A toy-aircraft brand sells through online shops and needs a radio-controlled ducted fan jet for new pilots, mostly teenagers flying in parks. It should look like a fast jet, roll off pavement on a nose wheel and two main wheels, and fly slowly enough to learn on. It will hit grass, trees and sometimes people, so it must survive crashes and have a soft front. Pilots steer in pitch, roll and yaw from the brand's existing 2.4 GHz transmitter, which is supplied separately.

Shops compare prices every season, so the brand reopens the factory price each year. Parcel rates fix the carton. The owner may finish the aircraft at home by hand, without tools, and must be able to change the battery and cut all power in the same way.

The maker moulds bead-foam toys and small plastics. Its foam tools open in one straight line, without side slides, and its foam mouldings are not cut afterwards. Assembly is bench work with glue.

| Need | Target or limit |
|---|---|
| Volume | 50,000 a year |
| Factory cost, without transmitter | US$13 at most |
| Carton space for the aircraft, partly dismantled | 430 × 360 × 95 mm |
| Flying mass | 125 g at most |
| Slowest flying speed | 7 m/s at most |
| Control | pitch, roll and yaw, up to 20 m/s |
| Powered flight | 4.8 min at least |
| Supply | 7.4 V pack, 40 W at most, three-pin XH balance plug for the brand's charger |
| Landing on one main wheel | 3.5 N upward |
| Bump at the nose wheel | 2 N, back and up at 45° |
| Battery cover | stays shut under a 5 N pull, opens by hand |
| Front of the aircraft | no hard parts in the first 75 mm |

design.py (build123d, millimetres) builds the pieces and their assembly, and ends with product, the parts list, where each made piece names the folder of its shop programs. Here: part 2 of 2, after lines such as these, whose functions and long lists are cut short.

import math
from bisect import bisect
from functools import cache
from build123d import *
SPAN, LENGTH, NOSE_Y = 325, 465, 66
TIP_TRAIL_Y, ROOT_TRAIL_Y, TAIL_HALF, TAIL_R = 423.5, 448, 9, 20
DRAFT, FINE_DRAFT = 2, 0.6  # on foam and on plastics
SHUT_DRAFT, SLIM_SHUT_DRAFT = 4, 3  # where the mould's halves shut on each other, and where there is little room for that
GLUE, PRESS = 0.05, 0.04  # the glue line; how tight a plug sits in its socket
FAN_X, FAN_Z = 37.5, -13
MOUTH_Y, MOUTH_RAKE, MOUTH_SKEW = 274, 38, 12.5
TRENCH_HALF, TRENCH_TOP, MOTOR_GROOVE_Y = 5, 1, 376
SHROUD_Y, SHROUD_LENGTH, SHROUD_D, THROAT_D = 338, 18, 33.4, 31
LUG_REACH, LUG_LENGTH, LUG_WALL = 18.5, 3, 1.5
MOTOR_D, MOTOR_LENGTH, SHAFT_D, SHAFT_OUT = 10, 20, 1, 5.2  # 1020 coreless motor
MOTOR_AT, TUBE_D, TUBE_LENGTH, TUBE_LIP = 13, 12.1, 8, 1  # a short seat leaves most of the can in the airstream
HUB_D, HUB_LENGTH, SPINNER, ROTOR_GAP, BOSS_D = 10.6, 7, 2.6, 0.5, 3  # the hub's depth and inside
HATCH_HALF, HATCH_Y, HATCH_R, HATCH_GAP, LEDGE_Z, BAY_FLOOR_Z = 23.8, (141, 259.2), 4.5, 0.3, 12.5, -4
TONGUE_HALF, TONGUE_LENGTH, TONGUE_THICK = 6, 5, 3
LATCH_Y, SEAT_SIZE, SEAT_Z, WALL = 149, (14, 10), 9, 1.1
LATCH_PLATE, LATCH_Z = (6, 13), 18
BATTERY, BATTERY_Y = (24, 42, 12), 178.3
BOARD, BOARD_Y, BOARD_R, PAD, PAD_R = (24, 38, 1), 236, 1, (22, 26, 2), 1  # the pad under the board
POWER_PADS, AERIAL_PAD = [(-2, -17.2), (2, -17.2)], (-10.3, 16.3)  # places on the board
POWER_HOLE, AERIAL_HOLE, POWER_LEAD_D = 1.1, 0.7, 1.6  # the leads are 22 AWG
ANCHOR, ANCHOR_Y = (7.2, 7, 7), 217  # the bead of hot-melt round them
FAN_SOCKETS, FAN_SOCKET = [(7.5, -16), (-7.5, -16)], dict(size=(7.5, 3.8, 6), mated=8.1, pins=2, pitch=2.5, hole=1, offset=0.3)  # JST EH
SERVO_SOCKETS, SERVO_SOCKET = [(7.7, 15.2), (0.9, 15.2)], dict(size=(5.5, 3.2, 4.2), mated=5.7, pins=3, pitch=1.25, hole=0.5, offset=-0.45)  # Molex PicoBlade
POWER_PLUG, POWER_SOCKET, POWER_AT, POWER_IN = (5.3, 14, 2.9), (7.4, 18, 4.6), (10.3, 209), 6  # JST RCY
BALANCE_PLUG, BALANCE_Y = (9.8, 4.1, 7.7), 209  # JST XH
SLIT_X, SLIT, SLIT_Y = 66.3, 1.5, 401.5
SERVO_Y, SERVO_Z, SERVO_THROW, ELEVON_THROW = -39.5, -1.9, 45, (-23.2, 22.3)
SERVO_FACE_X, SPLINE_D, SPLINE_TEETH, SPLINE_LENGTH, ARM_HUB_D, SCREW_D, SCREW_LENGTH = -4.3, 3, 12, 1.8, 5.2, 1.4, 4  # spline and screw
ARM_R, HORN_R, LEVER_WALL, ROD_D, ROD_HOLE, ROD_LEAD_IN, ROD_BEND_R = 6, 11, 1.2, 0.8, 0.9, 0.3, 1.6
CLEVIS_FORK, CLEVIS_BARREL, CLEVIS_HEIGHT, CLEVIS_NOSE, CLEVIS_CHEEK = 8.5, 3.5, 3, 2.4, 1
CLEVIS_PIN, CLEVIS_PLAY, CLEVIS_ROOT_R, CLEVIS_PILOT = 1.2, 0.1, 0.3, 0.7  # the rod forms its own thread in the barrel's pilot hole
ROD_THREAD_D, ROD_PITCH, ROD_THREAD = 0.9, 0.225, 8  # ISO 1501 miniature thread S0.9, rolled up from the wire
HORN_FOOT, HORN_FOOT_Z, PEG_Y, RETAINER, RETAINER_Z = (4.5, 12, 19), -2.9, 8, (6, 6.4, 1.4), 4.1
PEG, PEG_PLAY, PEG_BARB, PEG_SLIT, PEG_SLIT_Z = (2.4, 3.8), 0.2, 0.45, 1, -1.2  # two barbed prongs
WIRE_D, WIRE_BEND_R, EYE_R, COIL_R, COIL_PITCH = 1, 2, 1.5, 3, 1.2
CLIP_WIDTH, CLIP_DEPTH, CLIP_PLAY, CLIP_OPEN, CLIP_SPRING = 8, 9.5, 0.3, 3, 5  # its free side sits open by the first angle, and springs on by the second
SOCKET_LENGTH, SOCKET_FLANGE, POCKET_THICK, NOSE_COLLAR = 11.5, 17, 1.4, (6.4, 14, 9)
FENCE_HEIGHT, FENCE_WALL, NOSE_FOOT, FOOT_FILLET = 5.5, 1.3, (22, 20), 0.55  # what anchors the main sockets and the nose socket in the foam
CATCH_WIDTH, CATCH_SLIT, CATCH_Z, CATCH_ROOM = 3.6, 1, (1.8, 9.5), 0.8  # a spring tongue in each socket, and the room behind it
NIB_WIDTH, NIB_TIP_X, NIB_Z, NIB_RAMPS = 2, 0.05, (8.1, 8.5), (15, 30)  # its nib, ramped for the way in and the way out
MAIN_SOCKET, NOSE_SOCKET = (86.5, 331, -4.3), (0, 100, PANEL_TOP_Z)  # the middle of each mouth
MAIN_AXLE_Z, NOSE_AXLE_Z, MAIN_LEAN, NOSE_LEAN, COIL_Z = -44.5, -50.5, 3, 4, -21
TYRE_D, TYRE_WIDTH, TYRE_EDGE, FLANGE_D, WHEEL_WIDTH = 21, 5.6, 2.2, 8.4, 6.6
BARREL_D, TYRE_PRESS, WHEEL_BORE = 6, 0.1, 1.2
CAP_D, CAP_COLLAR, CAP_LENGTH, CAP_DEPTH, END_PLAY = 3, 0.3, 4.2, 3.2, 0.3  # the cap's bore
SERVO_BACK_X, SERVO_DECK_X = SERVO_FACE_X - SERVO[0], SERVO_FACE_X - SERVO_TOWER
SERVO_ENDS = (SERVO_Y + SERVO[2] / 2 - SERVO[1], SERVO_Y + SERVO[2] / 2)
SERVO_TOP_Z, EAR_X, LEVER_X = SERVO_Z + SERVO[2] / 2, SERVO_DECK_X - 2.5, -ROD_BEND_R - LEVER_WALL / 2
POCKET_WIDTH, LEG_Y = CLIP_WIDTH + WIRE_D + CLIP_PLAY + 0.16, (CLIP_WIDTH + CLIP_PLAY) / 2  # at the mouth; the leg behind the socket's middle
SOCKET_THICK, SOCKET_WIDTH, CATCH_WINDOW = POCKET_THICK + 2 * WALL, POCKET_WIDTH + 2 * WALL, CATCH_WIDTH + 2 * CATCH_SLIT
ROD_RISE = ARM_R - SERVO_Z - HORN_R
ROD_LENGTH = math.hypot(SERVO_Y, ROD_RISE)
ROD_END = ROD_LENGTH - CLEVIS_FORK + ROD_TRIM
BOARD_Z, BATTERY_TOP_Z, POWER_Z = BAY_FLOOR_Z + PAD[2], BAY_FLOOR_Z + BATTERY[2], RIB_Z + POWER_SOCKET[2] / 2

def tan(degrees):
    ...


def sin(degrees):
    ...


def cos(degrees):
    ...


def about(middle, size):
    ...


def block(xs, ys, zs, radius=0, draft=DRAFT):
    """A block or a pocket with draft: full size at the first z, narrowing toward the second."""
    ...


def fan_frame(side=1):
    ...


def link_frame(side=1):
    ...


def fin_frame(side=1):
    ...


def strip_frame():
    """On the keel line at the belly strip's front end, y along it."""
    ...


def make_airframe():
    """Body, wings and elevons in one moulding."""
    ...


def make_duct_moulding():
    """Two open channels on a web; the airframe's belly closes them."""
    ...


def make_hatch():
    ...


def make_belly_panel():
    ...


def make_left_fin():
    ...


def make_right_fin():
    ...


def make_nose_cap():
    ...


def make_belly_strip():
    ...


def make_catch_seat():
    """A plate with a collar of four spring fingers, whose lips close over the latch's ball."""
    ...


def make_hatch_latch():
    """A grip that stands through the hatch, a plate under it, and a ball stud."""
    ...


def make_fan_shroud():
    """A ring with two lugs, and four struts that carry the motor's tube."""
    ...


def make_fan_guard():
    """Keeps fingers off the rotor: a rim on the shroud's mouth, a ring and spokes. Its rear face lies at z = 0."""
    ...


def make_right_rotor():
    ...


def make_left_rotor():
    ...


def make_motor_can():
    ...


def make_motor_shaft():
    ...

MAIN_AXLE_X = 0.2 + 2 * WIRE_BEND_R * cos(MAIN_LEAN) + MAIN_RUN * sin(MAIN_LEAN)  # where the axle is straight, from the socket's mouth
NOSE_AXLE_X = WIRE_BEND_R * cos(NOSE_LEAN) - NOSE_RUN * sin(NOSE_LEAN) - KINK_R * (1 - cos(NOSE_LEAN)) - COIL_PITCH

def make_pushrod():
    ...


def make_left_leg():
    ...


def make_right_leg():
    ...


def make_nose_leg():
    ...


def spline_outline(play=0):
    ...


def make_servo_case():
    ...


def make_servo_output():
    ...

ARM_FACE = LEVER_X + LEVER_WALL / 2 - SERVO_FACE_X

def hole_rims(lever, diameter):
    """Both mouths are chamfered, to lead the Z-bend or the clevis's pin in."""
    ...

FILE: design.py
@cache
def make_servo_arm():
    """A splined hub with one blade, along x."""
    with BuildPart() as arm:
        with BuildSketch(Plane.XY.offset(ARM_FACE)):
            Circle(ARM_HUB_D / 2)
            with BuildLine():
                Polyline((0, 2.2), (0, -2.2), (ARM_R, -1.5))
                ThreePointArc((ARM_R, -1.5), (ARM_R + 1.5, 0), (ARM_R, 1.5))
                Line((ARM_R, 1.5), (0, 2.2))
            make_face()
        extrude(amount=-LEVER_WALL)
        with Locations((0, 0, 0.3)):
            Cylinder(ARM_HUB_D / 2, ARM_FACE - 0.3, align=(Align.CENTER, Align.CENTER, Align.MIN))
        with BuildSketch():
            Polygon(*spline_outline(0.04), align=None)
        extrude(amount=SPLINE_LENGTH, mode=Mode.SUBTRACT)
        Hole(SCREW_D / 2 + 0.1)
        with Locations((ARM_R, 0)):
            Hole(ROD_HOLE / 2)
        chamfer(hole_rims(arm, ROD_HOLE), ROD_LEAD_IN)
    return arm.part


@cache
def make_arm_screw():
    with BuildPart() as screw:
        with BuildSketch(Plane.XZ):
            Polygon((0, -SCREW_LENGTH), (0.15, -SCREW_LENGTH), (SCREW_D / 2, 1.1 - SCREW_LENGTH), (SCREW_D / 2, 0), (1.35, 0), (1.35, 0.6), (0.95, 1.1), (0, 1.1), align=None)
        revolve(axis=Axis.Z)
        with Locations((0, 0, 1.1)), PolarLocations(0, 2, angular_range=180):
            Box(1.5, 0.35, 1.2, mode=Mode.SUBTRACT)
    return screw.part


@cache
def make_clevis():
    """A barrel that screws onto the pushrod, and two springy cheeks: one carries the pin, the shorter keeps the horn on it. The origin is the pin's middle."""
    gap, nose = LEVER_WALL / 2 + CLEVIS_PLAY, -CLEVIS_FORK - CLEVIS_BARREL
    half, tip = gap + CLEVIS_CHEEK, CLEVIS_HEIGHT / 2
    flank = [(CLEVIS_NOSE / 2, nose), (half, -CLEVIS_FORK - 1), (half, tip)]
    with BuildPart() as clevis:
        with BuildSketch(Plane.YZ):
            Circle(tip)
            Polygon((nose, -CLEVIS_NOSE / 2), (-CLEVIS_FORK, -tip), (0, -tip), (0, tip), (-CLEVIS_FORK, tip), (nose, CLEVIS_NOSE / 2), align=None)
        extrude(amount=half, both=True)
        with BuildSketch():
            Polygon(*flank, *[(-x, y) for x, y in flank[::-1]], align=None)
            RectangleRounded(2 * gap, 2 * CLEVIS_FORK, CLEVIS_ROOT_R, mode=Mode.SUBTRACT)
            with Locations((0, -CLEVIS_PIN)):
                Rectangle(CLEVIS_HEIGHT, CLEVIS_FORK, align=Align.MIN, mode=Mode.SUBTRACT)
        extrude(amount=CLEVIS_HEIGHT, both=True, mode=Mode.INTERSECT)
        with BuildSketch(Plane.YZ.offset(-gap)):
            Circle(CLEVIS_PIN / 2)
        extrude(amount=2 * gap + 0.4)
        chamfer(clevis.edges().filter_by(GeomType.CIRCLE).sort_by(Axis.X)[-1], 0.3)
        with Locations(Plane.XZ.offset(-nose)):
            CounterSinkHole(CLEVIS_PILOT / 2, CLEVIS_PILOT / 2 + ROD_LEAD_IN, CLEVIS_BARREL + 0.5, 90)
    return clevis.part


@cache
def make_horn():
    """A blade under the elevon with a foot, and a split peg whose barbs snap over the retainer; the origin lies on the hinge."""
    front, heel, rear = HORN_FOOT
    catch, half, eye = RETAINER_Z + RETAINER[2] + 0.05, PEG[1] / 2, 2
    prong = [(half, HORN_FOOT_Z), (half, catch), (half + PEG_BARB, catch), (half + PEG_BARB, catch + 0.3), (half - 0.1, catch + 1.3)]
    with BuildPart() as horn:
        with BuildSketch(Plane.YZ):
            Polygon((front, HORN_FOOT_Z), (-eye * cos(35), -HORN_R + eye * sin(35)), (eye * sin(25), -HORN_R - eye * cos(25)), (rear, HORN_FOOT_Z - 1), (rear, HORN_FOOT_Z), align=None)
            with Locations((0, -HORN_R)):
                Circle(eye)
                Circle((CLEVIS_PIN + CLEVIS_PLAY) / 2, mode=Mode.SUBTRACT)
        extrude(amount=LEVER_WALL / 2, both=True)
        chamfer(hole_rims(horn, CLEVIS_PIN + CLEVIS_PLAY), ROD_LEAD_IN)
        with Locations((0, front, HORN_FOOT_Z)):
            Box(RETAINER[0] - 0.5, heel - front, LEVER_WALL, align=(Align.CENTER, Align.MIN, Align.MAX))
        with BuildSketch(Plane.YZ), Locations((PEG_Y, 0)):
            Polygon(*prong, *[(-y, z) for y, z in prong[::-1]], align=None)
            with Locations((0, catch)):
                SlotOverall(2 * (catch - PEG_SLIT_Z), PEG_SLIT, rotation=90, mode=Mode.SUBTRACT)
        extrude(amount=PEG[0] / 2, both=True)
    return horn.part


@cache
def make_horn_retainer():
    with BuildPart() as retainer:
        add(block(about(0, RETAINER[0]), about(0, RETAINER[1]), (0, RETAINER[2]), 1, 3))
        Box(PEG[0] + PEG_PLAY, PEG[1] + PEG_PLAY, 3 * RETAINER[2], mode=Mode.SUBTRACT)
        chamfer(retainer.faces().sort_by(Axis.Z)[0].inner_wires()[0].edges(), 0.3)
    return retainer.part


# ======== Landing gear
def clip_pocket():
    return block(about(0, POCKET_THICK), about(0, POCKET_WIDTH), (0, CLIP_DEPTH + WIRE_D / 2 + 0.1), draft=FINE_DRAFT)


def nib_window(down_to):
    return block((NIB_TIP_X - 0.26, SOCKET_THICK / 4), about(0, NIB_WIDTH + 0.55), (SOCKET_LENGTH, down_to), draft=SHUT_DRAFT)


def slit_parting():
    """The leaning plane on which the mould's halves shut in the slits."""
    return Plane((POCKET_THICK / 2 - 0.23, 0, SOCKET_LENGTH), x_dir=(0, 1, 0), z_dir=(1, 0, tan(SLIM_SHUT_DRAFT)))


def slit_grooves():
    """The slits' inner part, which runs out to the mouth."""
    with BuildPart() as grooves:
        for y in about(0, CATCH_WIDTH + CATCH_SLIT):
            add(block((0, SOCKET_THICK / 2), about(y, CATCH_SLIT + 0.4), (0, CATCH_Z[1]), draft=FINE_DRAFT))
        split(bisect_by=slit_parting(), keep=Keep.BOTTOM)
    return grooves.part


def clip_socket(*anchors):
    """A flat pocket for a leg's clip; z runs in from the mouth. Two slits free a tongue in one wall, whose nib gives 0.35 as the clip's crossbar passes."""
    wall, (root, tip), lean = POCKET_THICK / 2, CATCH_Z, (SOCKET_LENGTH - CATCH_Z[0]) * tan(FINE_DRAFT)
    slit = [(CATCH_WIDTH / 2 - lean, tip), (CATCH_WIDTH / 2, root), (CATCH_WINDOW / 2, root), (CATCH_WINDOW / 2 + lean, SOCKET_LENGTH)]
    rise_in, rise_out = ((wall - NIB_TIP_X) / tan(ramp) for ramp in NIB_RAMPS)
    with BuildPart() as slits:
        with BuildSketch(Plane.YZ):
            Polygon(*slit, *[(-y, z) for y, z in slit[::-1]], align=None)
        extrude(amount=SOCKET_THICK / 2 + 0.1)
        split(bisect_by=slit_parting())
    with BuildPart() as socket:
        add([block(about(0, SOCKET_THICK), about(0, SOCKET_WIDTH), (0, SOCKET_LENGTH), draft=FINE_DRAFT), *anchors])
        add([clip_pocket(), nib_window(tip + 0.1), *slit_grooves().solids()], mode=Mode.SUBTRACT)
        add(block(about(0, POCKET_THICK + 0.6), about(0, POCKET_WIDTH + 0.6), (0, 0.4), draft=45), mode=Mode.SUBTRACT)
        with BuildSketch(Plane.XZ):
            Polygon((wall, NIB_Z[0] - rise_in), (wall, NIB_Z[1] + rise_out), (NIB_TIP_X, NIB_Z[1]), (NIB_TIP_X, NIB_Z[0]), align=None)
        extrude(amount=NIB_WIDTH / 2, both=True)
        add(slits.part, mode=Mode.SUBTRACT)
    return socket.part


@cache
def make_gear_socket():
    """A main leg's socket: its flange lies against the wing, and a fence round three sides stands up into the foam."""
    back, length = SOCKET_THICK / 2, (0, SOCKET_LENGTH)
    fence = (back - 0.5, back + FENCE_HEIGHT)
    return clip_socket(block((back - WALL - 0.1, back), about(0, SOCKET_FLANGE), length, draft=FINE_DRAFT),
                       block(fence, about(0, SOCKET_FLANGE), (0, WALL), draft=FINE_DRAFT),
                       *[block(fence, about(y, FENCE_WALL), length, draft=FINE_DRAFT) for y in about(0, SOCKET_FLANGE - FENCE_WALL)])


def collar_bore():
    return block(about(0, NOSE_COLLAR[0] - 2 * FENCE_WALL), about(0, NOSE_COLLAR[1] - 2 * FENCE_WALL), (-NOSE_COLLAR[2], 0), draft=FINE_DRAFT)


@cache
def make_nose_socket():
    """Its foot is trapped between airframe and belly panel, and a collar leads the clip through the panel."""
    with BuildPart() as collar:
        add(block(about(0, NOSE_COLLAR[0]), about(0, NOSE_COLLAR[1]), (0, -NOSE_COLLAR[2]), draft=FINE_DRAFT))
        add(collar_bore(), mode=Mode.SUBTRACT)
    with BuildPart() as socket:
        add(clip_socket(block(about(0, NOSE_FOOT[0]), about(0, NOSE_FOOT[1]), (0, WALL), 2, FINE_DRAFT), collar.part))
        foot = socket.faces().filter_by(Plane.XY).sort_by(SortBy.AREA)[-2:]
        fillet([edge for face in foot for edge in face.inner_wires()[0].edges()], FOOT_FILLET)
    return socket.part


@cache
def make_wheel_hub():
    """A spool for the tyre, with a boss at each end that keeps the tyre off the leg."""
    bore, half, rim, face = WHEEL_BORE / 2, WHEEL_WIDTH / 2, FLANGE_D / 2, TYRE_WIDTH / 2
    side = [(bore, half - 0.3), (bore + 0.3, half), (bore + 0.9, half), (bore + 1.2, face + 0.1), (rim, face), (rim, face - 0.95), (BARREL_D / 2, face - 1)]
    with BuildPart() as hub:
        with BuildSketch(Plane.XZ) as outline:
            Polygon(*side, *[(r, -z) for r, z in side[::-1]], align=None)
            fillet(outline.vertices().filter_by(lambda corner: abs(corner.X - BARREL_D / 2) < 0.01), 0.3)
        revolve(axis=Axis.Z)
    return hub.part


@cache
def make_tyre():
    with BuildPart() as tyre:
        Cylinder(TYRE_D / 2, TYRE_WIDTH)
        fillet(tyre.edges().filter_by(GeomType.CIRCLE), TYRE_EDGE)
        Hole((BARREL_D - TYRE_PRESS) / 2)
        with Locations(*[(0, 0, s * TYRE_WIDTH / 2) for s in (1, -1)]):
            Cylinder(FLANGE_D / 2 + 0.05, 2, mode=Mode.SUBTRACT)
    return tyre.part


@cache
def make_wheel_cap():
    bore, r = (WIRE_D + GLUE) / 2, CAP_D / 2
    with BuildPart() as cap:
        with BuildSketch(Plane.XZ) as outline:
            Polygon((bore + 0.3, 0), (r + CAP_COLLAR, 0), (r + CAP_COLLAR, 0.9), (r, 0.9), (r - 0.04, CAP_LENGTH), (0, CAP_LENGTH), (0, CAP_DEPTH), (bore, CAP_DEPTH), (bore, 0.3), align=None)
            fillet(outline.vertices().group_by(Axis.Y)[-1].sort_by(Axis.X)[-1], 0.9)
        revolve(axis=Axis.Z)
    return cap.part


# ======== Electrics
def pin_places(kind):
    return [((k - (kind["pins"] - 1) / 2) * kind["pitch"], kind["offset"]) for k in range(kind["pins"])]


@cache
def make_control_board():
    with BuildPart() as board:
        with BuildSketch():
            RectangleRounded(BOARD[0], BOARD[1], BOARD_R)
            for places, kind in ((FAN_SOCKETS, FAN_SOCKET), (SERVO_SOCKETS, SERVO_SOCKET)):
                with Locations(*places), Locations(*pin_places(kind)):
                    Circle(kind["hole"] / 2, mode=Mode.SUBTRACT)
            for places, hole in ((POWER_PADS, POWER_HOLE), ([AERIAL_PAD], AERIAL_HOLE)):
                with Locations(*places):
                    Circle(hole / 2, mode=Mode.SUBTRACT)
        extrude(amount=BOARD[2])
    return board.part


@cache
def make_board_pad():
    with BuildPart() as pad:
        with BuildSketch():
            RectangleRounded(PAD[0], PAD[1], PAD_R)
        extrude(amount=PAD[2])
    return pad.part


@cache
def make_lead_anchor():
    """A bead of hot-melt that ties the supply leads' insulation to the board's front edge and the bay's floor."""
    with BuildPart() as bead:
        Box(*ANCHOR, align=(Align.CENTER, Align.CENTER, Align.MIN))
        fillet(bead.edges().filter_by(lambda edge: edge.center().Z > 0.1), 1.2)
        with Locations((0, BOARD_Y - ANCHOR_Y, 0)):
            Box(BOARD[0], BOARD[1], PAD[2] + BOARD[2], align=(Align.CENTER, Align.CENTER, Align.MIN), mode=Mode.SUBTRACT)
            with Locations(*POWER_PADS):
                Cylinder(POWER_LEAD_D / 2, 3 * ANCHOR[2], mode=Mode.SUBTRACT)
    return bead.part


def header(kind):
    """An upright socket on the board, with a keyway for its plug."""
    wide, deep, high = kind["size"]
    with BuildPart() as socket:
        Box(wide, deep, high, align=(Align.CENTER, Align.CENTER, Align.MIN))
        with Locations((0, 0, 1.4)):
            Box(wide - 1, deep - 1, high, align=(Align.CENTER, Align.CENTER, Align.MIN), mode=Mode.SUBTRACT)
            Box(1.4, deep, high, align=(Align.CENTER, Align.MIN, Align.MIN), mode=Mode.SUBTRACT)
        with Locations(*pin_places(kind)):
            Cylinder(kind["hole"] / 2 - 0.06, BOARD[2] + 1, align=(Align.CENTER, Align.CENTER, Align.MAX))
    return socket.part


def housing(kind):
    """The keyed plug that stands in such a socket."""
    wide, deep, high = kind["size"]
    with BuildPart() as plug:
        with Locations((0, 0, 1.4)):
            Box(wide - 1 + PRESS, deep - 1 + PRESS, high - 1.4, align=(Align.CENTER, Align.CENTER, Align.MIN))
            Box(1.3, deep / 2, high - 1.4, align=(Align.CENTER, Align.MIN, Align.MIN))
        with Locations((0, 0, high)):
            Box(wide - 0.5, deep - 1, kind["mated"] - high, align=(Align.CENTER, Align.CENTER, Align.MIN))
    return plug.part


@cache
def make_battery():
    with BuildPart() as battery:
        Box(*BATTERY, align=(Align.CENTER, Align.CENTER, Align.MIN))
        fillet(battery.edges().filter_by(Axis.Y), 1.5)
    return battery.part


@cache
def make_power_socket():
    """On the aircraft's lead; its mouth faces +y."""
    wide, long, high = POWER_SOCKET
    with BuildPart() as socket:
        with Locations((0, long / 2, 0)):
            Box(wide, long / 2, high, align=(Align.CENTER, Align.MAX, Align.CENTER))
            Box(wide - 1.4, long, high, align=(Align.CENTER, Align.MAX, Align.CENTER))
            Box(POWER_PLUG[0] - PRESS, POWER_IN, POWER_PLUG[2] - PRESS, align=(Align.CENTER, Align.MAX, Align.CENTER), mode=Mode.SUBTRACT)
    return socket.part


@cache
def make_power_plug():
    with BuildPart() as plug:
        Box(*POWER_PLUG, align=(Align.CENTER, Align.MIN, Align.CENTER))
        with Locations((0, POWER_PLUG[1], 0)):
            Box(POWER_PLUG[0] + 0.8, 1, POWER_PLUG[2] + 0.6, align=(Align.CENTER, Align.MAX, Align.CENTER))
    return plug.part


@cache
def make_balance_plug():
    wide, deep, high = BALANCE_PLUG
    with BuildPart() as plug:
        Box(wide, deep, high, align=(Align.CENTER, Align.CENTER, Align.MIN))
        with GridLocations(wide - 3.5, 0, 2, 1):
            Box(0.8, deep / 2 + 0.8, high - 2, align=(Align.CENTER, Align.MIN, Align.MIN))
    return plug.part


# ======== On its wheels the aircraft stands a little nose-up
SIDES = {"left": 1, "right": -1}
NOSE_WHEEL = Vector(NOSE_AXLE_X + WHEEL_WIDTH / 2, NOSE_SOCKET[1] + LEG_Y, NOSE_AXLE_Z)
MAIN_WHEEL = Vector(MAIN_SOCKET[0] + MAIN_AXLE_X + WHEEL_WIDTH / 2, MAIN_SOCKET[1] + LEG_Y, MAIN_AXLE_Z)
TILT = Rot(-math.degrees(math.atan2(MAIN_WHEEL.Z - NOSE_WHEEL.Z, MAIN_WHEEL.Y - NOSE_WHEEL.Y)), 0, 0)
STANCE = Pos(0, 0, TYRE_D / 2 - (TILT * Pos(NOSE_WHEEL)).position.Z) * TILT
WHEELS = {"nose": (NOSE_WHEEL, 1), "left": (MAIN_WHEEL, 1), "right": (Vector(-MAIN_WHEEL.X, MAIN_WHEEL.Y, MAIN_WHEEL.Z), -1)}


def spot(*point, frame=Pos()):
    """A point of the aircraft, as it stands on the floor."""
    return list((STANCE * frame * Pos(*point)).position)


def way(*direction, frame=Pos()):
    return list((STANCE * frame * Pos(*direction)).position - (STANCE * frame).position)


def on_fan(side, z=0):
    return STANCE * fan_frame(side).location * Pos(0, 0, z)


def on_link(side, x, y=0, z=0):
    return STANCE * link_frame(side) * Pos(side * x, y, z)


def on_servo(side):
    """z outboard, y aft; x points down on the left and up on the right."""
    return on_link(side, SERVO_FACE_X, SERVO_Y, SERVO_Z) * Rot(0, side * 90, 0)


def on_axle(wheel, out=0):
    centre, side = WHEELS[wheel]
    return STANCE * Pos(centre) * Rot(0, side * 90, 0) * Pos(0, 0, out)


def on_board(place):
    return STANCE * Pos(place[0], BOARD_Y + place[1], BOARD_Z + BOARD[2])


def lead(diameter, colour, *corners):
    """A wire from corner to corner, each rounded to a little over three diameters."""
    corners, through = [Vector(c) for c in corners], []
    legs = [(b - a).normalized() for a, b in zip(corners, corners[1:])]
    through.append((corners[0], legs[0]))
    for corner, before, after in zip(corners[1:], legs, legs[1:]):
        reach = 3.2 * diameter * tan(before.get_angle(after) / 2)
        through += [(corner - before * reach, before), (corner + after * reach, after)]
    through.append((corners[-1], legs[-1]))
    through = [step for step, last in zip(through, [None, *through]) if not last or (step[0] - last[0]).length > 0.3]
    return {"d": diameter, "finish": f"{colour} plastic", "through": [["airframe", spot(*at), way(*heading)] for at, heading in through]}


def motor_lead(side, pole, colour):
    """From the motor's end cap behind a strut, along the trench, over the board and down into its plug. Pole 1 is the plus lead, to pin 2."""
    x, y = FAN_SOCKETS[side < 0]
    low, lane, top = FAN_Z + 0.7, side * 2 + pole * 0.55, BOARD_Z + BOARD[2] + FAN_SOCKET["mated"]
    across, pin, over = MOTOR_GROOVE_Y - pole * side * 0.55, x + pole * FAN_SOCKET["pitch"] / 2, top + 3.2
    return lead(0.9, colour, (side * FAN_X - pole, SHROUD_Y + MOTOR_AT + MOTOR_LENGTH, low), (side * FAN_X - pole, across, low),
                (side * 22.5, across, low), (side * 15.5, across, -5.3), (lane, across, -5.3), (lane, 271, -5.3), (lane, 259, over),
                (lane, 246, over), (pin, BOARD_Y + y + 10, over), (pin, BOARD_Y + y, over), (pin, BOARD_Y + y, top))


def servo_lead(side):
    """A flat three-core lead: from the servo's back over the shroud, along the trench and down into its plug."""
    x, y = SERVO_SOCKETS[side < 0]
    back = (link_frame() * Pos(SERVO_BACK_X, SERVO_ENDS[0] + 0.6, SERVO_Z + 2)).position
    groove, top = SHROUD_Y + SHROUD_LENGTH - 1.6, BOARD_Z + BOARD[2] + SERVO_SOCKET["mated"]
    over = [(side * (FAN_X + LUG_REACH * cos(a)), groove, FAN_Z + LUG_REACH * sin(a)) for a in (57, 79, 101, 123)]
    return lead(0.8, "orange", (side * back.X, back.Y, back.Z), (side * (back.X - 2.2), back.Y - 0.3, back.Z), *over, (side * 21, groove, -2), (side * 3.6, groove, -2),
                (side * 3.6, 271, -2), (side * 4.5, 260, top + 3), (x, BOARD_Y + y, top + 3), (x, BOARD_Y + y, top))


def power_leads(pole, colour):
    """From the battery in a loop to its plug, and from the socket in a loop to the board: the slack lifts the plugs out of the bay."""
    x, start, rear = POWER_AT[0] + pole * 1.25, -6.5 - pole * 1.25, BATTERY_Y + BATTERY[1] / 2
    plug, socket = POWER_AT[1] - POWER_SOCKET[1] / 2 + POWER_IN - POWER_PLUG[1], POWER_AT[1] + POWER_SOCKET[1] / 2
    ahead, behind, (pad_x, pad_y) = plug - 16 - pole * 1.25, socket + 16 + pole * 1.25, POWER_PADS[pole < 0]
    return [lead(POWER_LEAD_D, colour, (start, rear, 0), (start, rear + 5.2, 0), *[(*at, POWER_Z) for at in ((start, rear + 5.2), (start, ahead), (x, ahead), (x, plug))]),
            lead(POWER_LEAD_D, colour, *[(*at, POWER_Z) for at in ((x, socket), (x, behind), (pad_x - 6, behind), (pad_x, BOARD_Y + pad_y))], (pad_x, BOARD_Y + pad_y, BOARD_Z + BOARD[2]))]


def balance_lead(x, colour):
    top = BAY_FLOOR_Z + BALANCE_PLUG[2]
    return lead(0.9, colour, (x, BATTERY_Y + BATTERY[1] / 2, top + 3.5), (x, BALANCE_Y, top + 3.5), (x, BALANCE_Y, top))


def put(*copies, come=(0, 0, 1), travel=30, frame=Pos()):
    return {"put": list(copies), "from": way(*come, frame=frame), "travel": travel}


if __name__ == "__main__":
    fan_socket, fan_plug, servo_socket, servo_plug = header(FAN_SOCKET), housing(FAN_SOCKET), header(SERVO_SOCKET), housing(SERVO_SOCKET)
    rotor_at, power_at = MOTOR_AT - TUBE_LIP - ROTOR_GAP, STANCE * Pos(*POWER_AT, POWER_Z) * Rot(0, 0, 180)
    rod_slope = math.degrees(math.atan2(ROD_RISE, -SERVO_Y))
    rods = [on_link(s, 0, SERVO_Y, SERVO_Z - ARM_R) * Rot(rod_slope, 90 - s * 90, 0) for s in (1, -1)]
    main_sockets = [Pos(s * MAIN_SOCKET[0], *MAIN_SOCKET[1:]) for s in (1, -1)]
    assembly = Compound(children=[
        STANCE * make_airframe(),  # Airframe-1
        STANCE * make_duct_moulding(),  # Duct moulding-1
        STANCE * make_belly_panel(),  # Belly panel-1
        STANCE * strip_frame() * Pos(0, 0, 0.15) * make_belly_strip(),  # Belly strip-1
        STANCE * make_nose_cap(),  # Nose cap-1
        STANCE * fin_frame(1).location * make_left_fin(),  # Left fin-1
        STANCE * fin_frame(-1).location * make_right_fin(),  # Right fin-1
        STANCE * make_hatch(),  # Hatch-1
        STANCE * Pos(0, LATCH_Y, LATCH_Z) * make_hatch_latch(),  # Hatch latch-1
        STANCE * Pos(0, LATCH_Y, SEAT_Z) * make_catch_seat(),  # Catch seat-1
        *[on_fan(s) * make_fan_shroud() for s in (1, -1)],  # Fan shroud
        *[on_fan(s) * make_fan_guard() for s in (1, -1)],  # Fan guard
        on_fan(1, MOTOR_AT) * make_motor_can(),  # Left fan motor-1
        on_fan(1, MOTOR_AT) * make_motor_shaft(),  # Left motor shaft-1
        on_fan(-1, MOTOR_AT) * make_motor_can(),  # Right fan motor-1
        on_fan(-1, MOTOR_AT) * make_motor_shaft(),  # Right motor shaft-1
        on_fan(1, rotor_at) * make_left_rotor(),  # Left rotor-1
        on_fan(-1, rotor_at) * make_right_rotor(),  # Right rotor-1
        *[on_servo(s) * make_servo_case() for s in (1, -1)],  # Servo case
        *[on_servo(s) * make_servo_output() for s in (1, -1)],  # Servo output
        *[on_servo(s) * Rot(0, 0, 90 - s * 90) * make_servo_arm() for s in (1, -1)],  # Servo arm
        *[on_servo(s) * Pos(0, 0, ARM_FACE) * make_arm_screw() for s in (1, -1)],  # Arm screw
        *[rod * make_pushrod() for rod in rods],  # Pushrod
        *[rod * Pos(0, ROD_LENGTH, 0) * make_clevis() for rod in rods],  # Clevis
        *[on_link(s, 0) * make_horn() for s in (1, -1)],  # Horn
        *[on_link(s, 0, PEG_Y, RETAINER_Z) * make_horn_retainer() for s in (1, -1)],  # Horn retainer
        STANCE * Pos(NOSE_SOCKET) * make_nose_socket(),  # Nose socket-1
        *[STANCE * at * Plane((0, 0, 0), x_dir=(0, 0, 1), z_dir=(-s, 0, 0)).location * make_gear_socket() for s, at in zip((1, -1), main_sockets)],  # Gear socket
        STANCE * Pos(NOSE_SOCKET) * make_nose_leg(),  # Nose leg-1

        STANCE * main_sockets[0] * make_left_leg(),  # Left leg-1
        STANCE * main_sockets[1] * make_right_leg(),  # Right leg-1
        *[on_axle(wheel) * make_wheel_hub() for wheel in WHEELS],  # Wheel hub
        *[on_axle(wheel) * make_tyre() for wheel in WHEELS],  # Tyre
        *[on_axle(wheel, WHEEL_WIDTH / 2 + END_PLAY) * make_wheel_cap() for wheel in WHEELS],  # Wheel cap
        STANCE * Pos(0, BOARD_Y, BAY_FLOOR_Z) * make_board_pad(),  # Board pad-1
        STANCE * Pos(0, BOARD_Y, BOARD_Z) * make_control_board(),  # Control board-1
        STANCE * Pos(0, ANCHOR_Y, BAY_FLOOR_Z) * make_lead_anchor(),  # Lead anchor-1
        *[on_board(at) * fan_socket for at in FAN_SOCKETS],  # Fan socket
        *[on_board(at) * fan_plug for at in FAN_SOCKETS],  # Fan plug
        *[on_board(at) * servo_socket for at in SERVO_SOCKETS],  # Servo socket
        *[on_board(at) * servo_plug for at in SERVO_SOCKETS],  # Servo plug
        STANCE * Pos(0, BATTERY_Y, BAY_FLOOR_Z) * make_battery(),  # Battery-1
        power_at * make_power_socket(),  # Power socket-1
        power_at * Pos(0, POWER_SOCKET[1] / 2 - POWER_IN, 0) * make_power_plug(),  # Power plug-1
        STANCE * Pos(0, BALANCE_Y, BAY_FLOOR_Z) * make_balance_plug(),  # Balance plug-1
    ])

    def made(folder, material, finish, **more):
        return {"folder": folder, "material": material, "finish": finish, **more}

    def bought(name, finish, grams, **more):
        return {"bought": name, "finish": finish, "grams": grams, **more}

    def rod_thread(male, end, length):
        return {"male": male, "d": ROD_THREAD_D, "pitch": ROD_PITCH, "from": [0, end - length, 0], "to": [0, end, 0]}

    # Seen from the nose, which is on the shaft's end, the left rotor blows aft when it turns clockwise and the right when it turns counter-clockwise
    MOTOR = "coreless motor 1020 {}, 7.4 V 2.1 A 15.5 W, 0.7 ohm, 49000 rpm under load, winding to 125 C, with knurled shaft and leads"
    CW_MOTOR, CCW_MOTOR = MOTOR.format("CW (red lead plus, blue minus)"), MOTOR.format("CCW (white lead plus, black minus)")
    MICRO_SERVO = "micro servo 2 g, 5 V 0.35 A, 0.045 N m, 448:1 gears and potentiometer, with lead"
    GREY, BLACK, DOWN, AFT, FORWARD = "#7c7b76 foam", "#151515 plastic", (0, 0, -1), (0, 1, 0), (0, -1, 0)
    PAIRS = [(n, name, side) for n, (name, side) in enumerate(SIDES.items(), 1)]
    GEAR = [(n, name, f"{name.capitalize()} leg-1", WHEELS[name][1]) for n, name in enumerate(WHEELS, 1)]
    SOCKETS = {"nose": "Nose socket-1", "left": "Gear socket-1", "right": "Gear socket-2"}
    FANS = {name: [f"{name.capitalize()} {part}-1" for part in ("fan motor", "motor shaft", "rotor")] for name in SIDES}

    product = {
        "name": "Twin ducted-fan foam jet",
        "yearly": 50000,
        "pieces": {
            # The grey pieces' moulds are charged with expanded polypropylene (EPP) beads at 35 g/L; tyres and pad are EVA. The shop lists both as foam
            "Airframe": made("airframe", "foam", GREY),
            "Duct moulding": made("duct_moulding", "foam", GREY),
            "Belly panel": made("belly_panel", "foam", GREY),
            "Left fin": made("left_fin", "foam", GREY),
            "Right fin": made("right_fin", "foam", GREY),
            "Hatch": made("hatch", "foam", GREY),
            "Nose cap": made("nose_cap", "silicone", "#222222 rubber"),
            "Hatch latch": made("hatch_latch", "PA6", BLACK),
            "Catch seat": made("catch_seat", "PA6", BLACK),
            "Fan shroud": made("fan_shroud", "PA6", BLACK),
            "Fan guard": made("fan_guard", "PA6", BLACK),
            "Left rotor": made("left_rotor", "PA6", BLACK),
            "Right rotor": made("right_rotor", "PA6", "#a3142f plastic"),
            "Servo arm": made("servo_arm", "PA6", "white plastic"),
            "Pushrod": made("pushrod", "stainless spring steel 301", "stainless steel", threads=[rod_thread(True, ROD_END, ROD_THREAD)]),
            "Clevis": made("clevis", "PA6", BLACK, flexible=True, threads=[rod_thread(False, -CLEVIS_FORK, CLEVIS_BARREL)]),
            "Horn": made("horn", "PA6", BLACK),
            "Horn retainer": made("horn_retainer", "PA6", BLACK),
            "Gear socket": made("gear_socket", "ABS", BLACK),
            "Nose socket": made("nose_socket", "ABS", BLACK),
            "Nose leg": made("nose_leg", "stainless spring steel 301", "stainless steel", flexible=True),
            "Left leg": made("left_leg", "stainless spring steel 301", "stainless steel", flexible=True),
            "Right leg": made("right_leg", "stainless spring steel 301", "stainless steel", flexible=True),
            "Wheel hub": made("wheel_hub", "ABS", "#d8d8d4 plastic"),
            "Tyre": made("tyre", "foam", "#181818 rubber"),
            "Wheel cap": made("wheel_cap", "ABS", BLACK),
            "Board pad": made("board_pad", "foam", "white foam"),
            "Control board": made("control_board", "FR4", "green plastic"),
            "Belly strip": bought("pultruded carbon fibre rod 2 x 2 x 173", BLACK, 1.05),
            "Left fan motor": bought(CW_MOTOR, "steel", 7.3),
            "Left motor shaft": bought(CW_MOTOR, "steel", 0.14),
            "Right fan motor": bought(CCW_MOTOR, "steel", 7.3),
            "Right motor shaft": bought(CCW_MOTOR, "steel", 0.14),
            "Servo case": bought(MICRO_SERVO, BLACK, 2.1),
            "Servo output": bought(MICRO_SERVO, "white plastic", 0.1),
            "Arm screw": {"bought": "TAPPING 1.4x4"},
            "Fan socket": bought("JST EH socket B2B-EH-A, 2 pins, 3 A", "white plastic", 0.2),
            "Fan plug": bought("JST EH plug EHR-2, 3 A", "white plastic", 0.1),
            "Servo socket": bought("Molex PicoBlade socket 53047-0310, 3 pins, 1 A", "#efe9d8 plastic", 0.08),
            "Servo plug": bought("Molex PicoBlade plug 51021-0300, 1 A", "#efe9d8 plastic", 0.05),
            "Battery": bought("LiPo battery pack 2S 7.4 V 350 mAh 25C, with protection board", "aluminium", 22),
            "Lead anchor": bought("hot-melt resin adhesive, one bead", "#d9d6c8 plastic", 0.2),
            "Power socket": bought("JST RCY socket, 2 pins, 3 A", "#e0261f plastic", 0.5),
            "Power plug": bought("JST RCY plug, 2 pins, 3 A", "#e0261f plastic", 0.3),
            "Balance plug": bought("JST XH plug XHP-3", "white plastic", 0.3),
        },
        "bodies": {
            "airframe": ["Airframe-1"],
            **{f"{name} rotor": [rotor, shaft] for name, (_, shaft, rotor) in FANS.items()},
            **{f"{name} arm": [f"Servo output-{n}", f"Servo arm-{n}", f"Arm screw-{n}"] for n, name, _ in PAIRS},
            **{f"{name} pushrod": [f"Pushrod-{n}", f"Clevis-{n}"] for n, name, _ in PAIRS},
            **{f"{name} wheel": [f"Wheel hub-{n}", f"Tyre-{n}"] for n, name, *_ in GEAR},
        },
        "joins": [
            # Foam is primed and takes contact cement, the nose cap a silicone adhesive, the wheel caps and fan guards cyanoacrylate, and the pad is self-adhesive
            *[[copy, "Airframe-1", "glue"] for copy in ("Duct moulding-1", "Belly panel-1", "Belly strip-1", "Nose cap-1", "Left fin-1", "Right fin-1", "Catch seat-1",
                                                        "Fan shroud-1", "Fan shroud-2", "Servo case-1", "Servo case-2",
                                                        *SOCKETS.values(), "Board pad-1", "Lead anchor-1")],
            ["Nose socket-1", "Belly panel-1", "glue"], ["Lead anchor-1", "Control board-1", "glue"],
            ["Hatch latch-1", "Hatch-1", "glue"], ["Hatch latch-1", "Catch seat-1", "snap"], ["Control board-1", "Board pad-1", "glue"],
            ["Battery-1", "Airframe-1", "clamp"],
            # The battery's plugs hang on their leads and are stuffed in under the hatch, and every plug holds by its contacts and a detent
            ["Balance plug-1", "Airframe-1", "rests"], ["Power socket-1", "Airframe-1", "rests"], ["Power plug-1", "Power socket-1", "press"],
            *[join for n, name, _ in PAIRS for join in (
                [FANS[name][0], f"Fan shroud-{n}", "glue"], [FANS[name][0], f"Fan shroud-{n}", "press"], [FANS[name][2], FANS[name][1], "press"],
                [f"Fan guard-{n}", f"Fan shroud-{n}", "glue"],
                [f"Horn retainer-{n}", f"Horn-{n}", "snap"], [f"Horn-{n}", "Airframe-1", "glue"],
                [f"Fan socket-{n}", "Control board-1", "solder"], [f"Fan plug-{n}", f"Fan socket-{n}", "press"],
                [f"Servo socket-{n}", "Control board-1", "solder"], [f"Servo plug-{n}", f"Servo socket-{n}", "press"])],
            *[join for n, name, leg, _ in GEAR for join in ([leg, SOCKETS[name], "snap"], [f"Wheel cap-{n}", leg, "glue"], [f"Tyre-{n}", f"Wheel hub-{n}", "press"])],
        ],
        "joints": [
            *[joint for n, name, s in PAIRS for joint in (
                {"name": f"{name} fan", "type": "hinge", "on": "airframe", "moves": f"{name} rotor", "at": spot(s * FAN_X, SHROUD_Y + MOTOR_AT, FAN_Z), "axis": way(0, s, 0)},
                {"name": f"{name} servo", "type": "hinge", "on": "airframe", "moves": f"{name} arm", "at": spot(s * SERVO_FACE_X, SERVO_Y, SERVO_Z, frame=link_frame(s)),
                 "axis": way(1, 0, 0, frame=link_frame(s)), "range": [-SERVO_THROW, SERVO_THROW]},
                {"name": f"{name} rod end", "type": "hinge", "on": f"{name} arm", "moves": f"{name} pushrod", "at": spot(s * LEVER_X, SERVO_Y, SERVO_Z - ARM_R, frame=link_frame(s)),
                 "axis": way(1, 0, 0, frame=link_frame(s))})],
            *[{"name": f"{name} axle", "type": "hinge", "on": "airframe", "moves": f"{name} wheel", "at": spot(*centre), "axis": [1, 0, 0]} for name, (centre, _) in WHEELS.items()],
        ],
        # Each elevon is part of the airframe's moulding, and folds on the web between its two grooves. Its box is square, while the hinge is swept
        "limbs": [{"name": f"{name} elevon", "of": "Airframe-1", "box": [list(corner) for corner in zip(sorted((s * SLIT_X, s * (SPAN / 2 + 1))), (SLIT_Y, LENGTH), (-8, 5))],
                   "at": spot(0, 0, 0, frame=link_frame(s)), "axis": way(1, 0, 0, frame=link_frame(s)), "range": list(ELEVON_THROW),
                   "with": [f"Horn-{n}", f"Horn retainer-{n}"]} for n, name, s in PAIRS],
        "loops": [{"between": [f"{name} pushrod", f"{name} elevon"], "at": spot(0, 0, -HORN_R, frame=link_frame(s)), "axis": way(1, 0, 0, frame=link_frame(s))} for _, name, s in PAIRS],
        "drives": [drive for n, name, _ in PAIRS for drive in (
            {"joint": f"{name} fan", "by": FANS[name][:2], "rated": 0.0023, "peak": 0.0028, "speed": 49000 * 6},
            {"joint": f"{name} servo", "by": [f"Servo case-{n}", f"Servo output-{n}"], "rated": 0.02, "peak": 0.045, "speed": 600})],
        "rolls": {"along": [0, -1, 0], "wheels": [[f"{name} axle", f"Tyre-{n}"] for n, name, *_ in GEAR]},
        # Supply. The battery gives 7.4 V (8.4 V full) and could give 8.7 A. All of it passes the red plug: pulling that plug stops every drive.
        #   VBAT 7.4 V, 3 A: red and black 22 AWG leads to J1, then the 5 A fuse F1; feeds both fans and the 5 V converter. By the fans' duty
        #     the controller holds the mean over any 30 s to the red plug's 3 A; within that mean a take-off may draw 4.4 A for 10 s.
        #     It also caps fans and electronics at 35.5 W, so that the total stays within 40 W with both servos stalled.
        #   +5V, 2 A: step-down converter U4; feeds both servos (0.35 A each, stalled) and the 3.3 V regulator.
        #   +3V3, 0.25 A: regulator U5; feeds controller U1, 2.4 GHz radio U2 with its wire aerial, six-axis sensor U3 and the blue lamp.
        #   Left fan, CW: socket J2 (red lead on pin 2, blue on pin 1), transistor Q1 and diode D1.
        #   Right fan, CCW: socket J3 (white lead on pin 2, black on pin 1), transistor Q2 and diode D2.
        #   A fan gives 0.5 N at 2.1 A for take-off, and 0.38 N at 1.6 A for good (2.3 W of heat: can 50 C, winding 80 C). A divider shows the controller
        #     the battery: it throttles the fans when that is low, and cuts them when a jam pulls it down. Unchecked, a jam would draw 8.7 A and blow F1.
        #   Left and right servo, each with its own potentiometer and driver: sockets J4 and J5.
        "cables": [
            motor_lead(1, 1, "red"), motor_lead(1, -1, "blue"), motor_lead(-1, 1, "white"), motor_lead(-1, -1, "black"),
            servo_lead(1), servo_lead(-1), *power_leads(1, "red"), *power_leads(-1, "black"),
            balance_lead(2.5, "red"), balance_lead(0, "white"), balance_lead(-2.5, "black"),
            lead(0.8, "white", (AERIAL_PAD[0], BOARD_Y + AERIAL_PAD[1], BOARD_Z + BOARD[2]), (AERIAL_PAD[0], BOARD_Y + AERIAL_PAD[1], 8), (-12.5, BOARD_Y - 9, 8)),
        ],
        # The owner fits fins, nose, legs and battery. Motors and servos come with their plugs on, and their leads are laid before the ducts close the trench
        "order": [
            {"put": ["Airframe-1"]},
            put("Catch seat-1"),
            put(*SOCKETS.values(), come=DOWN),
            put("Belly panel-1", come=DOWN),
            *[step for n, name, s in PAIRS for step in (
                put(f"Horn-{n}", come=DOWN),
                put(f"Horn retainer-{n}"),
                {"group": f"{name} linkage", "steps": [
                    {"put": [f"Pushrod-{n}"]}, {"put": [f"Servo arm-{n}"], "along": f"Pushrod-{n}"}, put(f"Clevis-{n}", come=(0, -SERVO_Y, ROD_RISE), frame=link_frame(s)),
                    put(f"Servo case-{n}", f"Servo output-{n}", come=(-s, 0, 0), frame=link_frame(s)), put(f"Arm screw-{n}", come=(s, 0, 0), frame=link_frame(s))]},
                put(f"@{name} linkage", come=DOWN),
                {"group": f"{name} fan unit", "steps": [{"put": [f"Fan shroud-{n}"]}, put(*FANS[name][:2], come=AFT), put(FANS[name][2], come=FORWARD),
                                                               put(f"Fan guard-{n}", come=FORWARD)]},
                put(f"@{name} fan unit", come=DOWN, travel=40))],
            {"group": "board", "steps": [{"put": ["Control board-1"]}, put("Fan socket-1", "Fan socket-2", "Servo socket-1", "Servo socket-2"), put("Board pad-1", come=DOWN)]},
            put("@board", travel=40),
            {"put": ["Lead anchor-1"], "in_place": "poured"},
            put("Fan plug-1", "Fan plug-2", "Servo plug-1", "Servo plug-2"),
            # Fans and servos are run, and each clevis is set for neutral and clipped to its horn, before the ducts are glued on
            put("Duct moulding-1", come=DOWN, travel=40),
            put("Belly strip-1", come=DOWN),
            put("Left fin-1", "Right fin-1"),
            put("Nose cap-1", come=FORWARD),
            *[step for n, name, leg, s in GEAR for step in (
                {"group": f"{name} wheel", "steps": [{"put": [f"Wheel hub-{n}"]}, put(f"Tyre-{n}", come=(s, 0, 0))]},
                {"group": f"{name} gear", "steps": [{"put": [leg]}, put(f"@{name} wheel", come=(s, 0, 0)), put(f"Wheel cap-{n}", come=(s, 0, 0))]},
                put(f"@{name} gear", come=DOWN if name == "nose" else (s, 0, 0)))],
            put("Battery-1", "Balance plug-1", travel=40),
            {"group": "power plugs", "steps": [{"put": ["Power socket-1"]}, put("Power plug-1", come=FORWARD)]},
            put("@power plugs"),
            {"group": "hatch", "steps": [{"put": ["Hatch-1"]}, put("Hatch latch-1", come=FORWARD)]},
            {"put": ["@hatch"], "turn": {"at": spot(0, HATCH_Y[1], LEDGE_Z + TONGUE_THICK), "axis": [-1, 0, 0], "angle": 14}, "from": way(0, -cos(20), sin(20)), "travel": 60},
        ],
        "show": [
            {"move": {"left servo": SERVO_THROW, "right servo": SERVO_THROW}, "seconds": 0.6},
            {"move": {"left servo": -SERVO_THROW, "right servo": -SERVO_THROW}, "seconds": 0.8},
            {"move": {"left servo": SERVO_THROW, "right servo": -SERVO_THROW}, "seconds": 0.7},
            {"move": {"left servo": -SERVO_THROW, "right servo": SERVO_THROW}, "seconds": 0.8},
            {"move": {"left servo": 0, "right servo": 0, "left fan": 720, "right fan": 720}, "seconds": 1.1},
            {"move": {"left servo": 30, "right servo": 30, "left fan": 3600, "right fan": 3600, "roll": 150}, "seconds": 2, "steady": True},
        ],
        "spec": {
            "grams": 111,
            "size": [SPAN, LENGTH, None], "volts": 7.4, "watts": 40, "run_hours": 0.08,
            # The air's moment on an elevon at 20 m/s, a 3 g landing on each main wheel, a bump at the nose wheel, and the pull on the hatch's grip just before its catch lets go
            "work": [{"drive": f"{name} servo", "by": "motor", "out": f"{name} elevon", "travel": 40, "newtons": 9, "rated": 20} for name in SIDES],
            "loads": [*[{"on": f"Wheel hub-{n}", "newtons": 3.5, "way": [0, 0, 1]} for n in (2, 3)], {"on": "Wheel hub-1", "newtons": 2, "way": [0, 1, 1]},
                      {"on": "Hatch latch-1", "newtons": 5, "way": [0, 0, 1]}],
            "flows": [{"of": "air", "in": spot(s * FAN_X, MOUTH_Y + 20, -20), "out": spot(s * FAN_X, ROOT_TRAIL_Y, -22), "bore": 4} for s in (1, -1)],
        },
    }
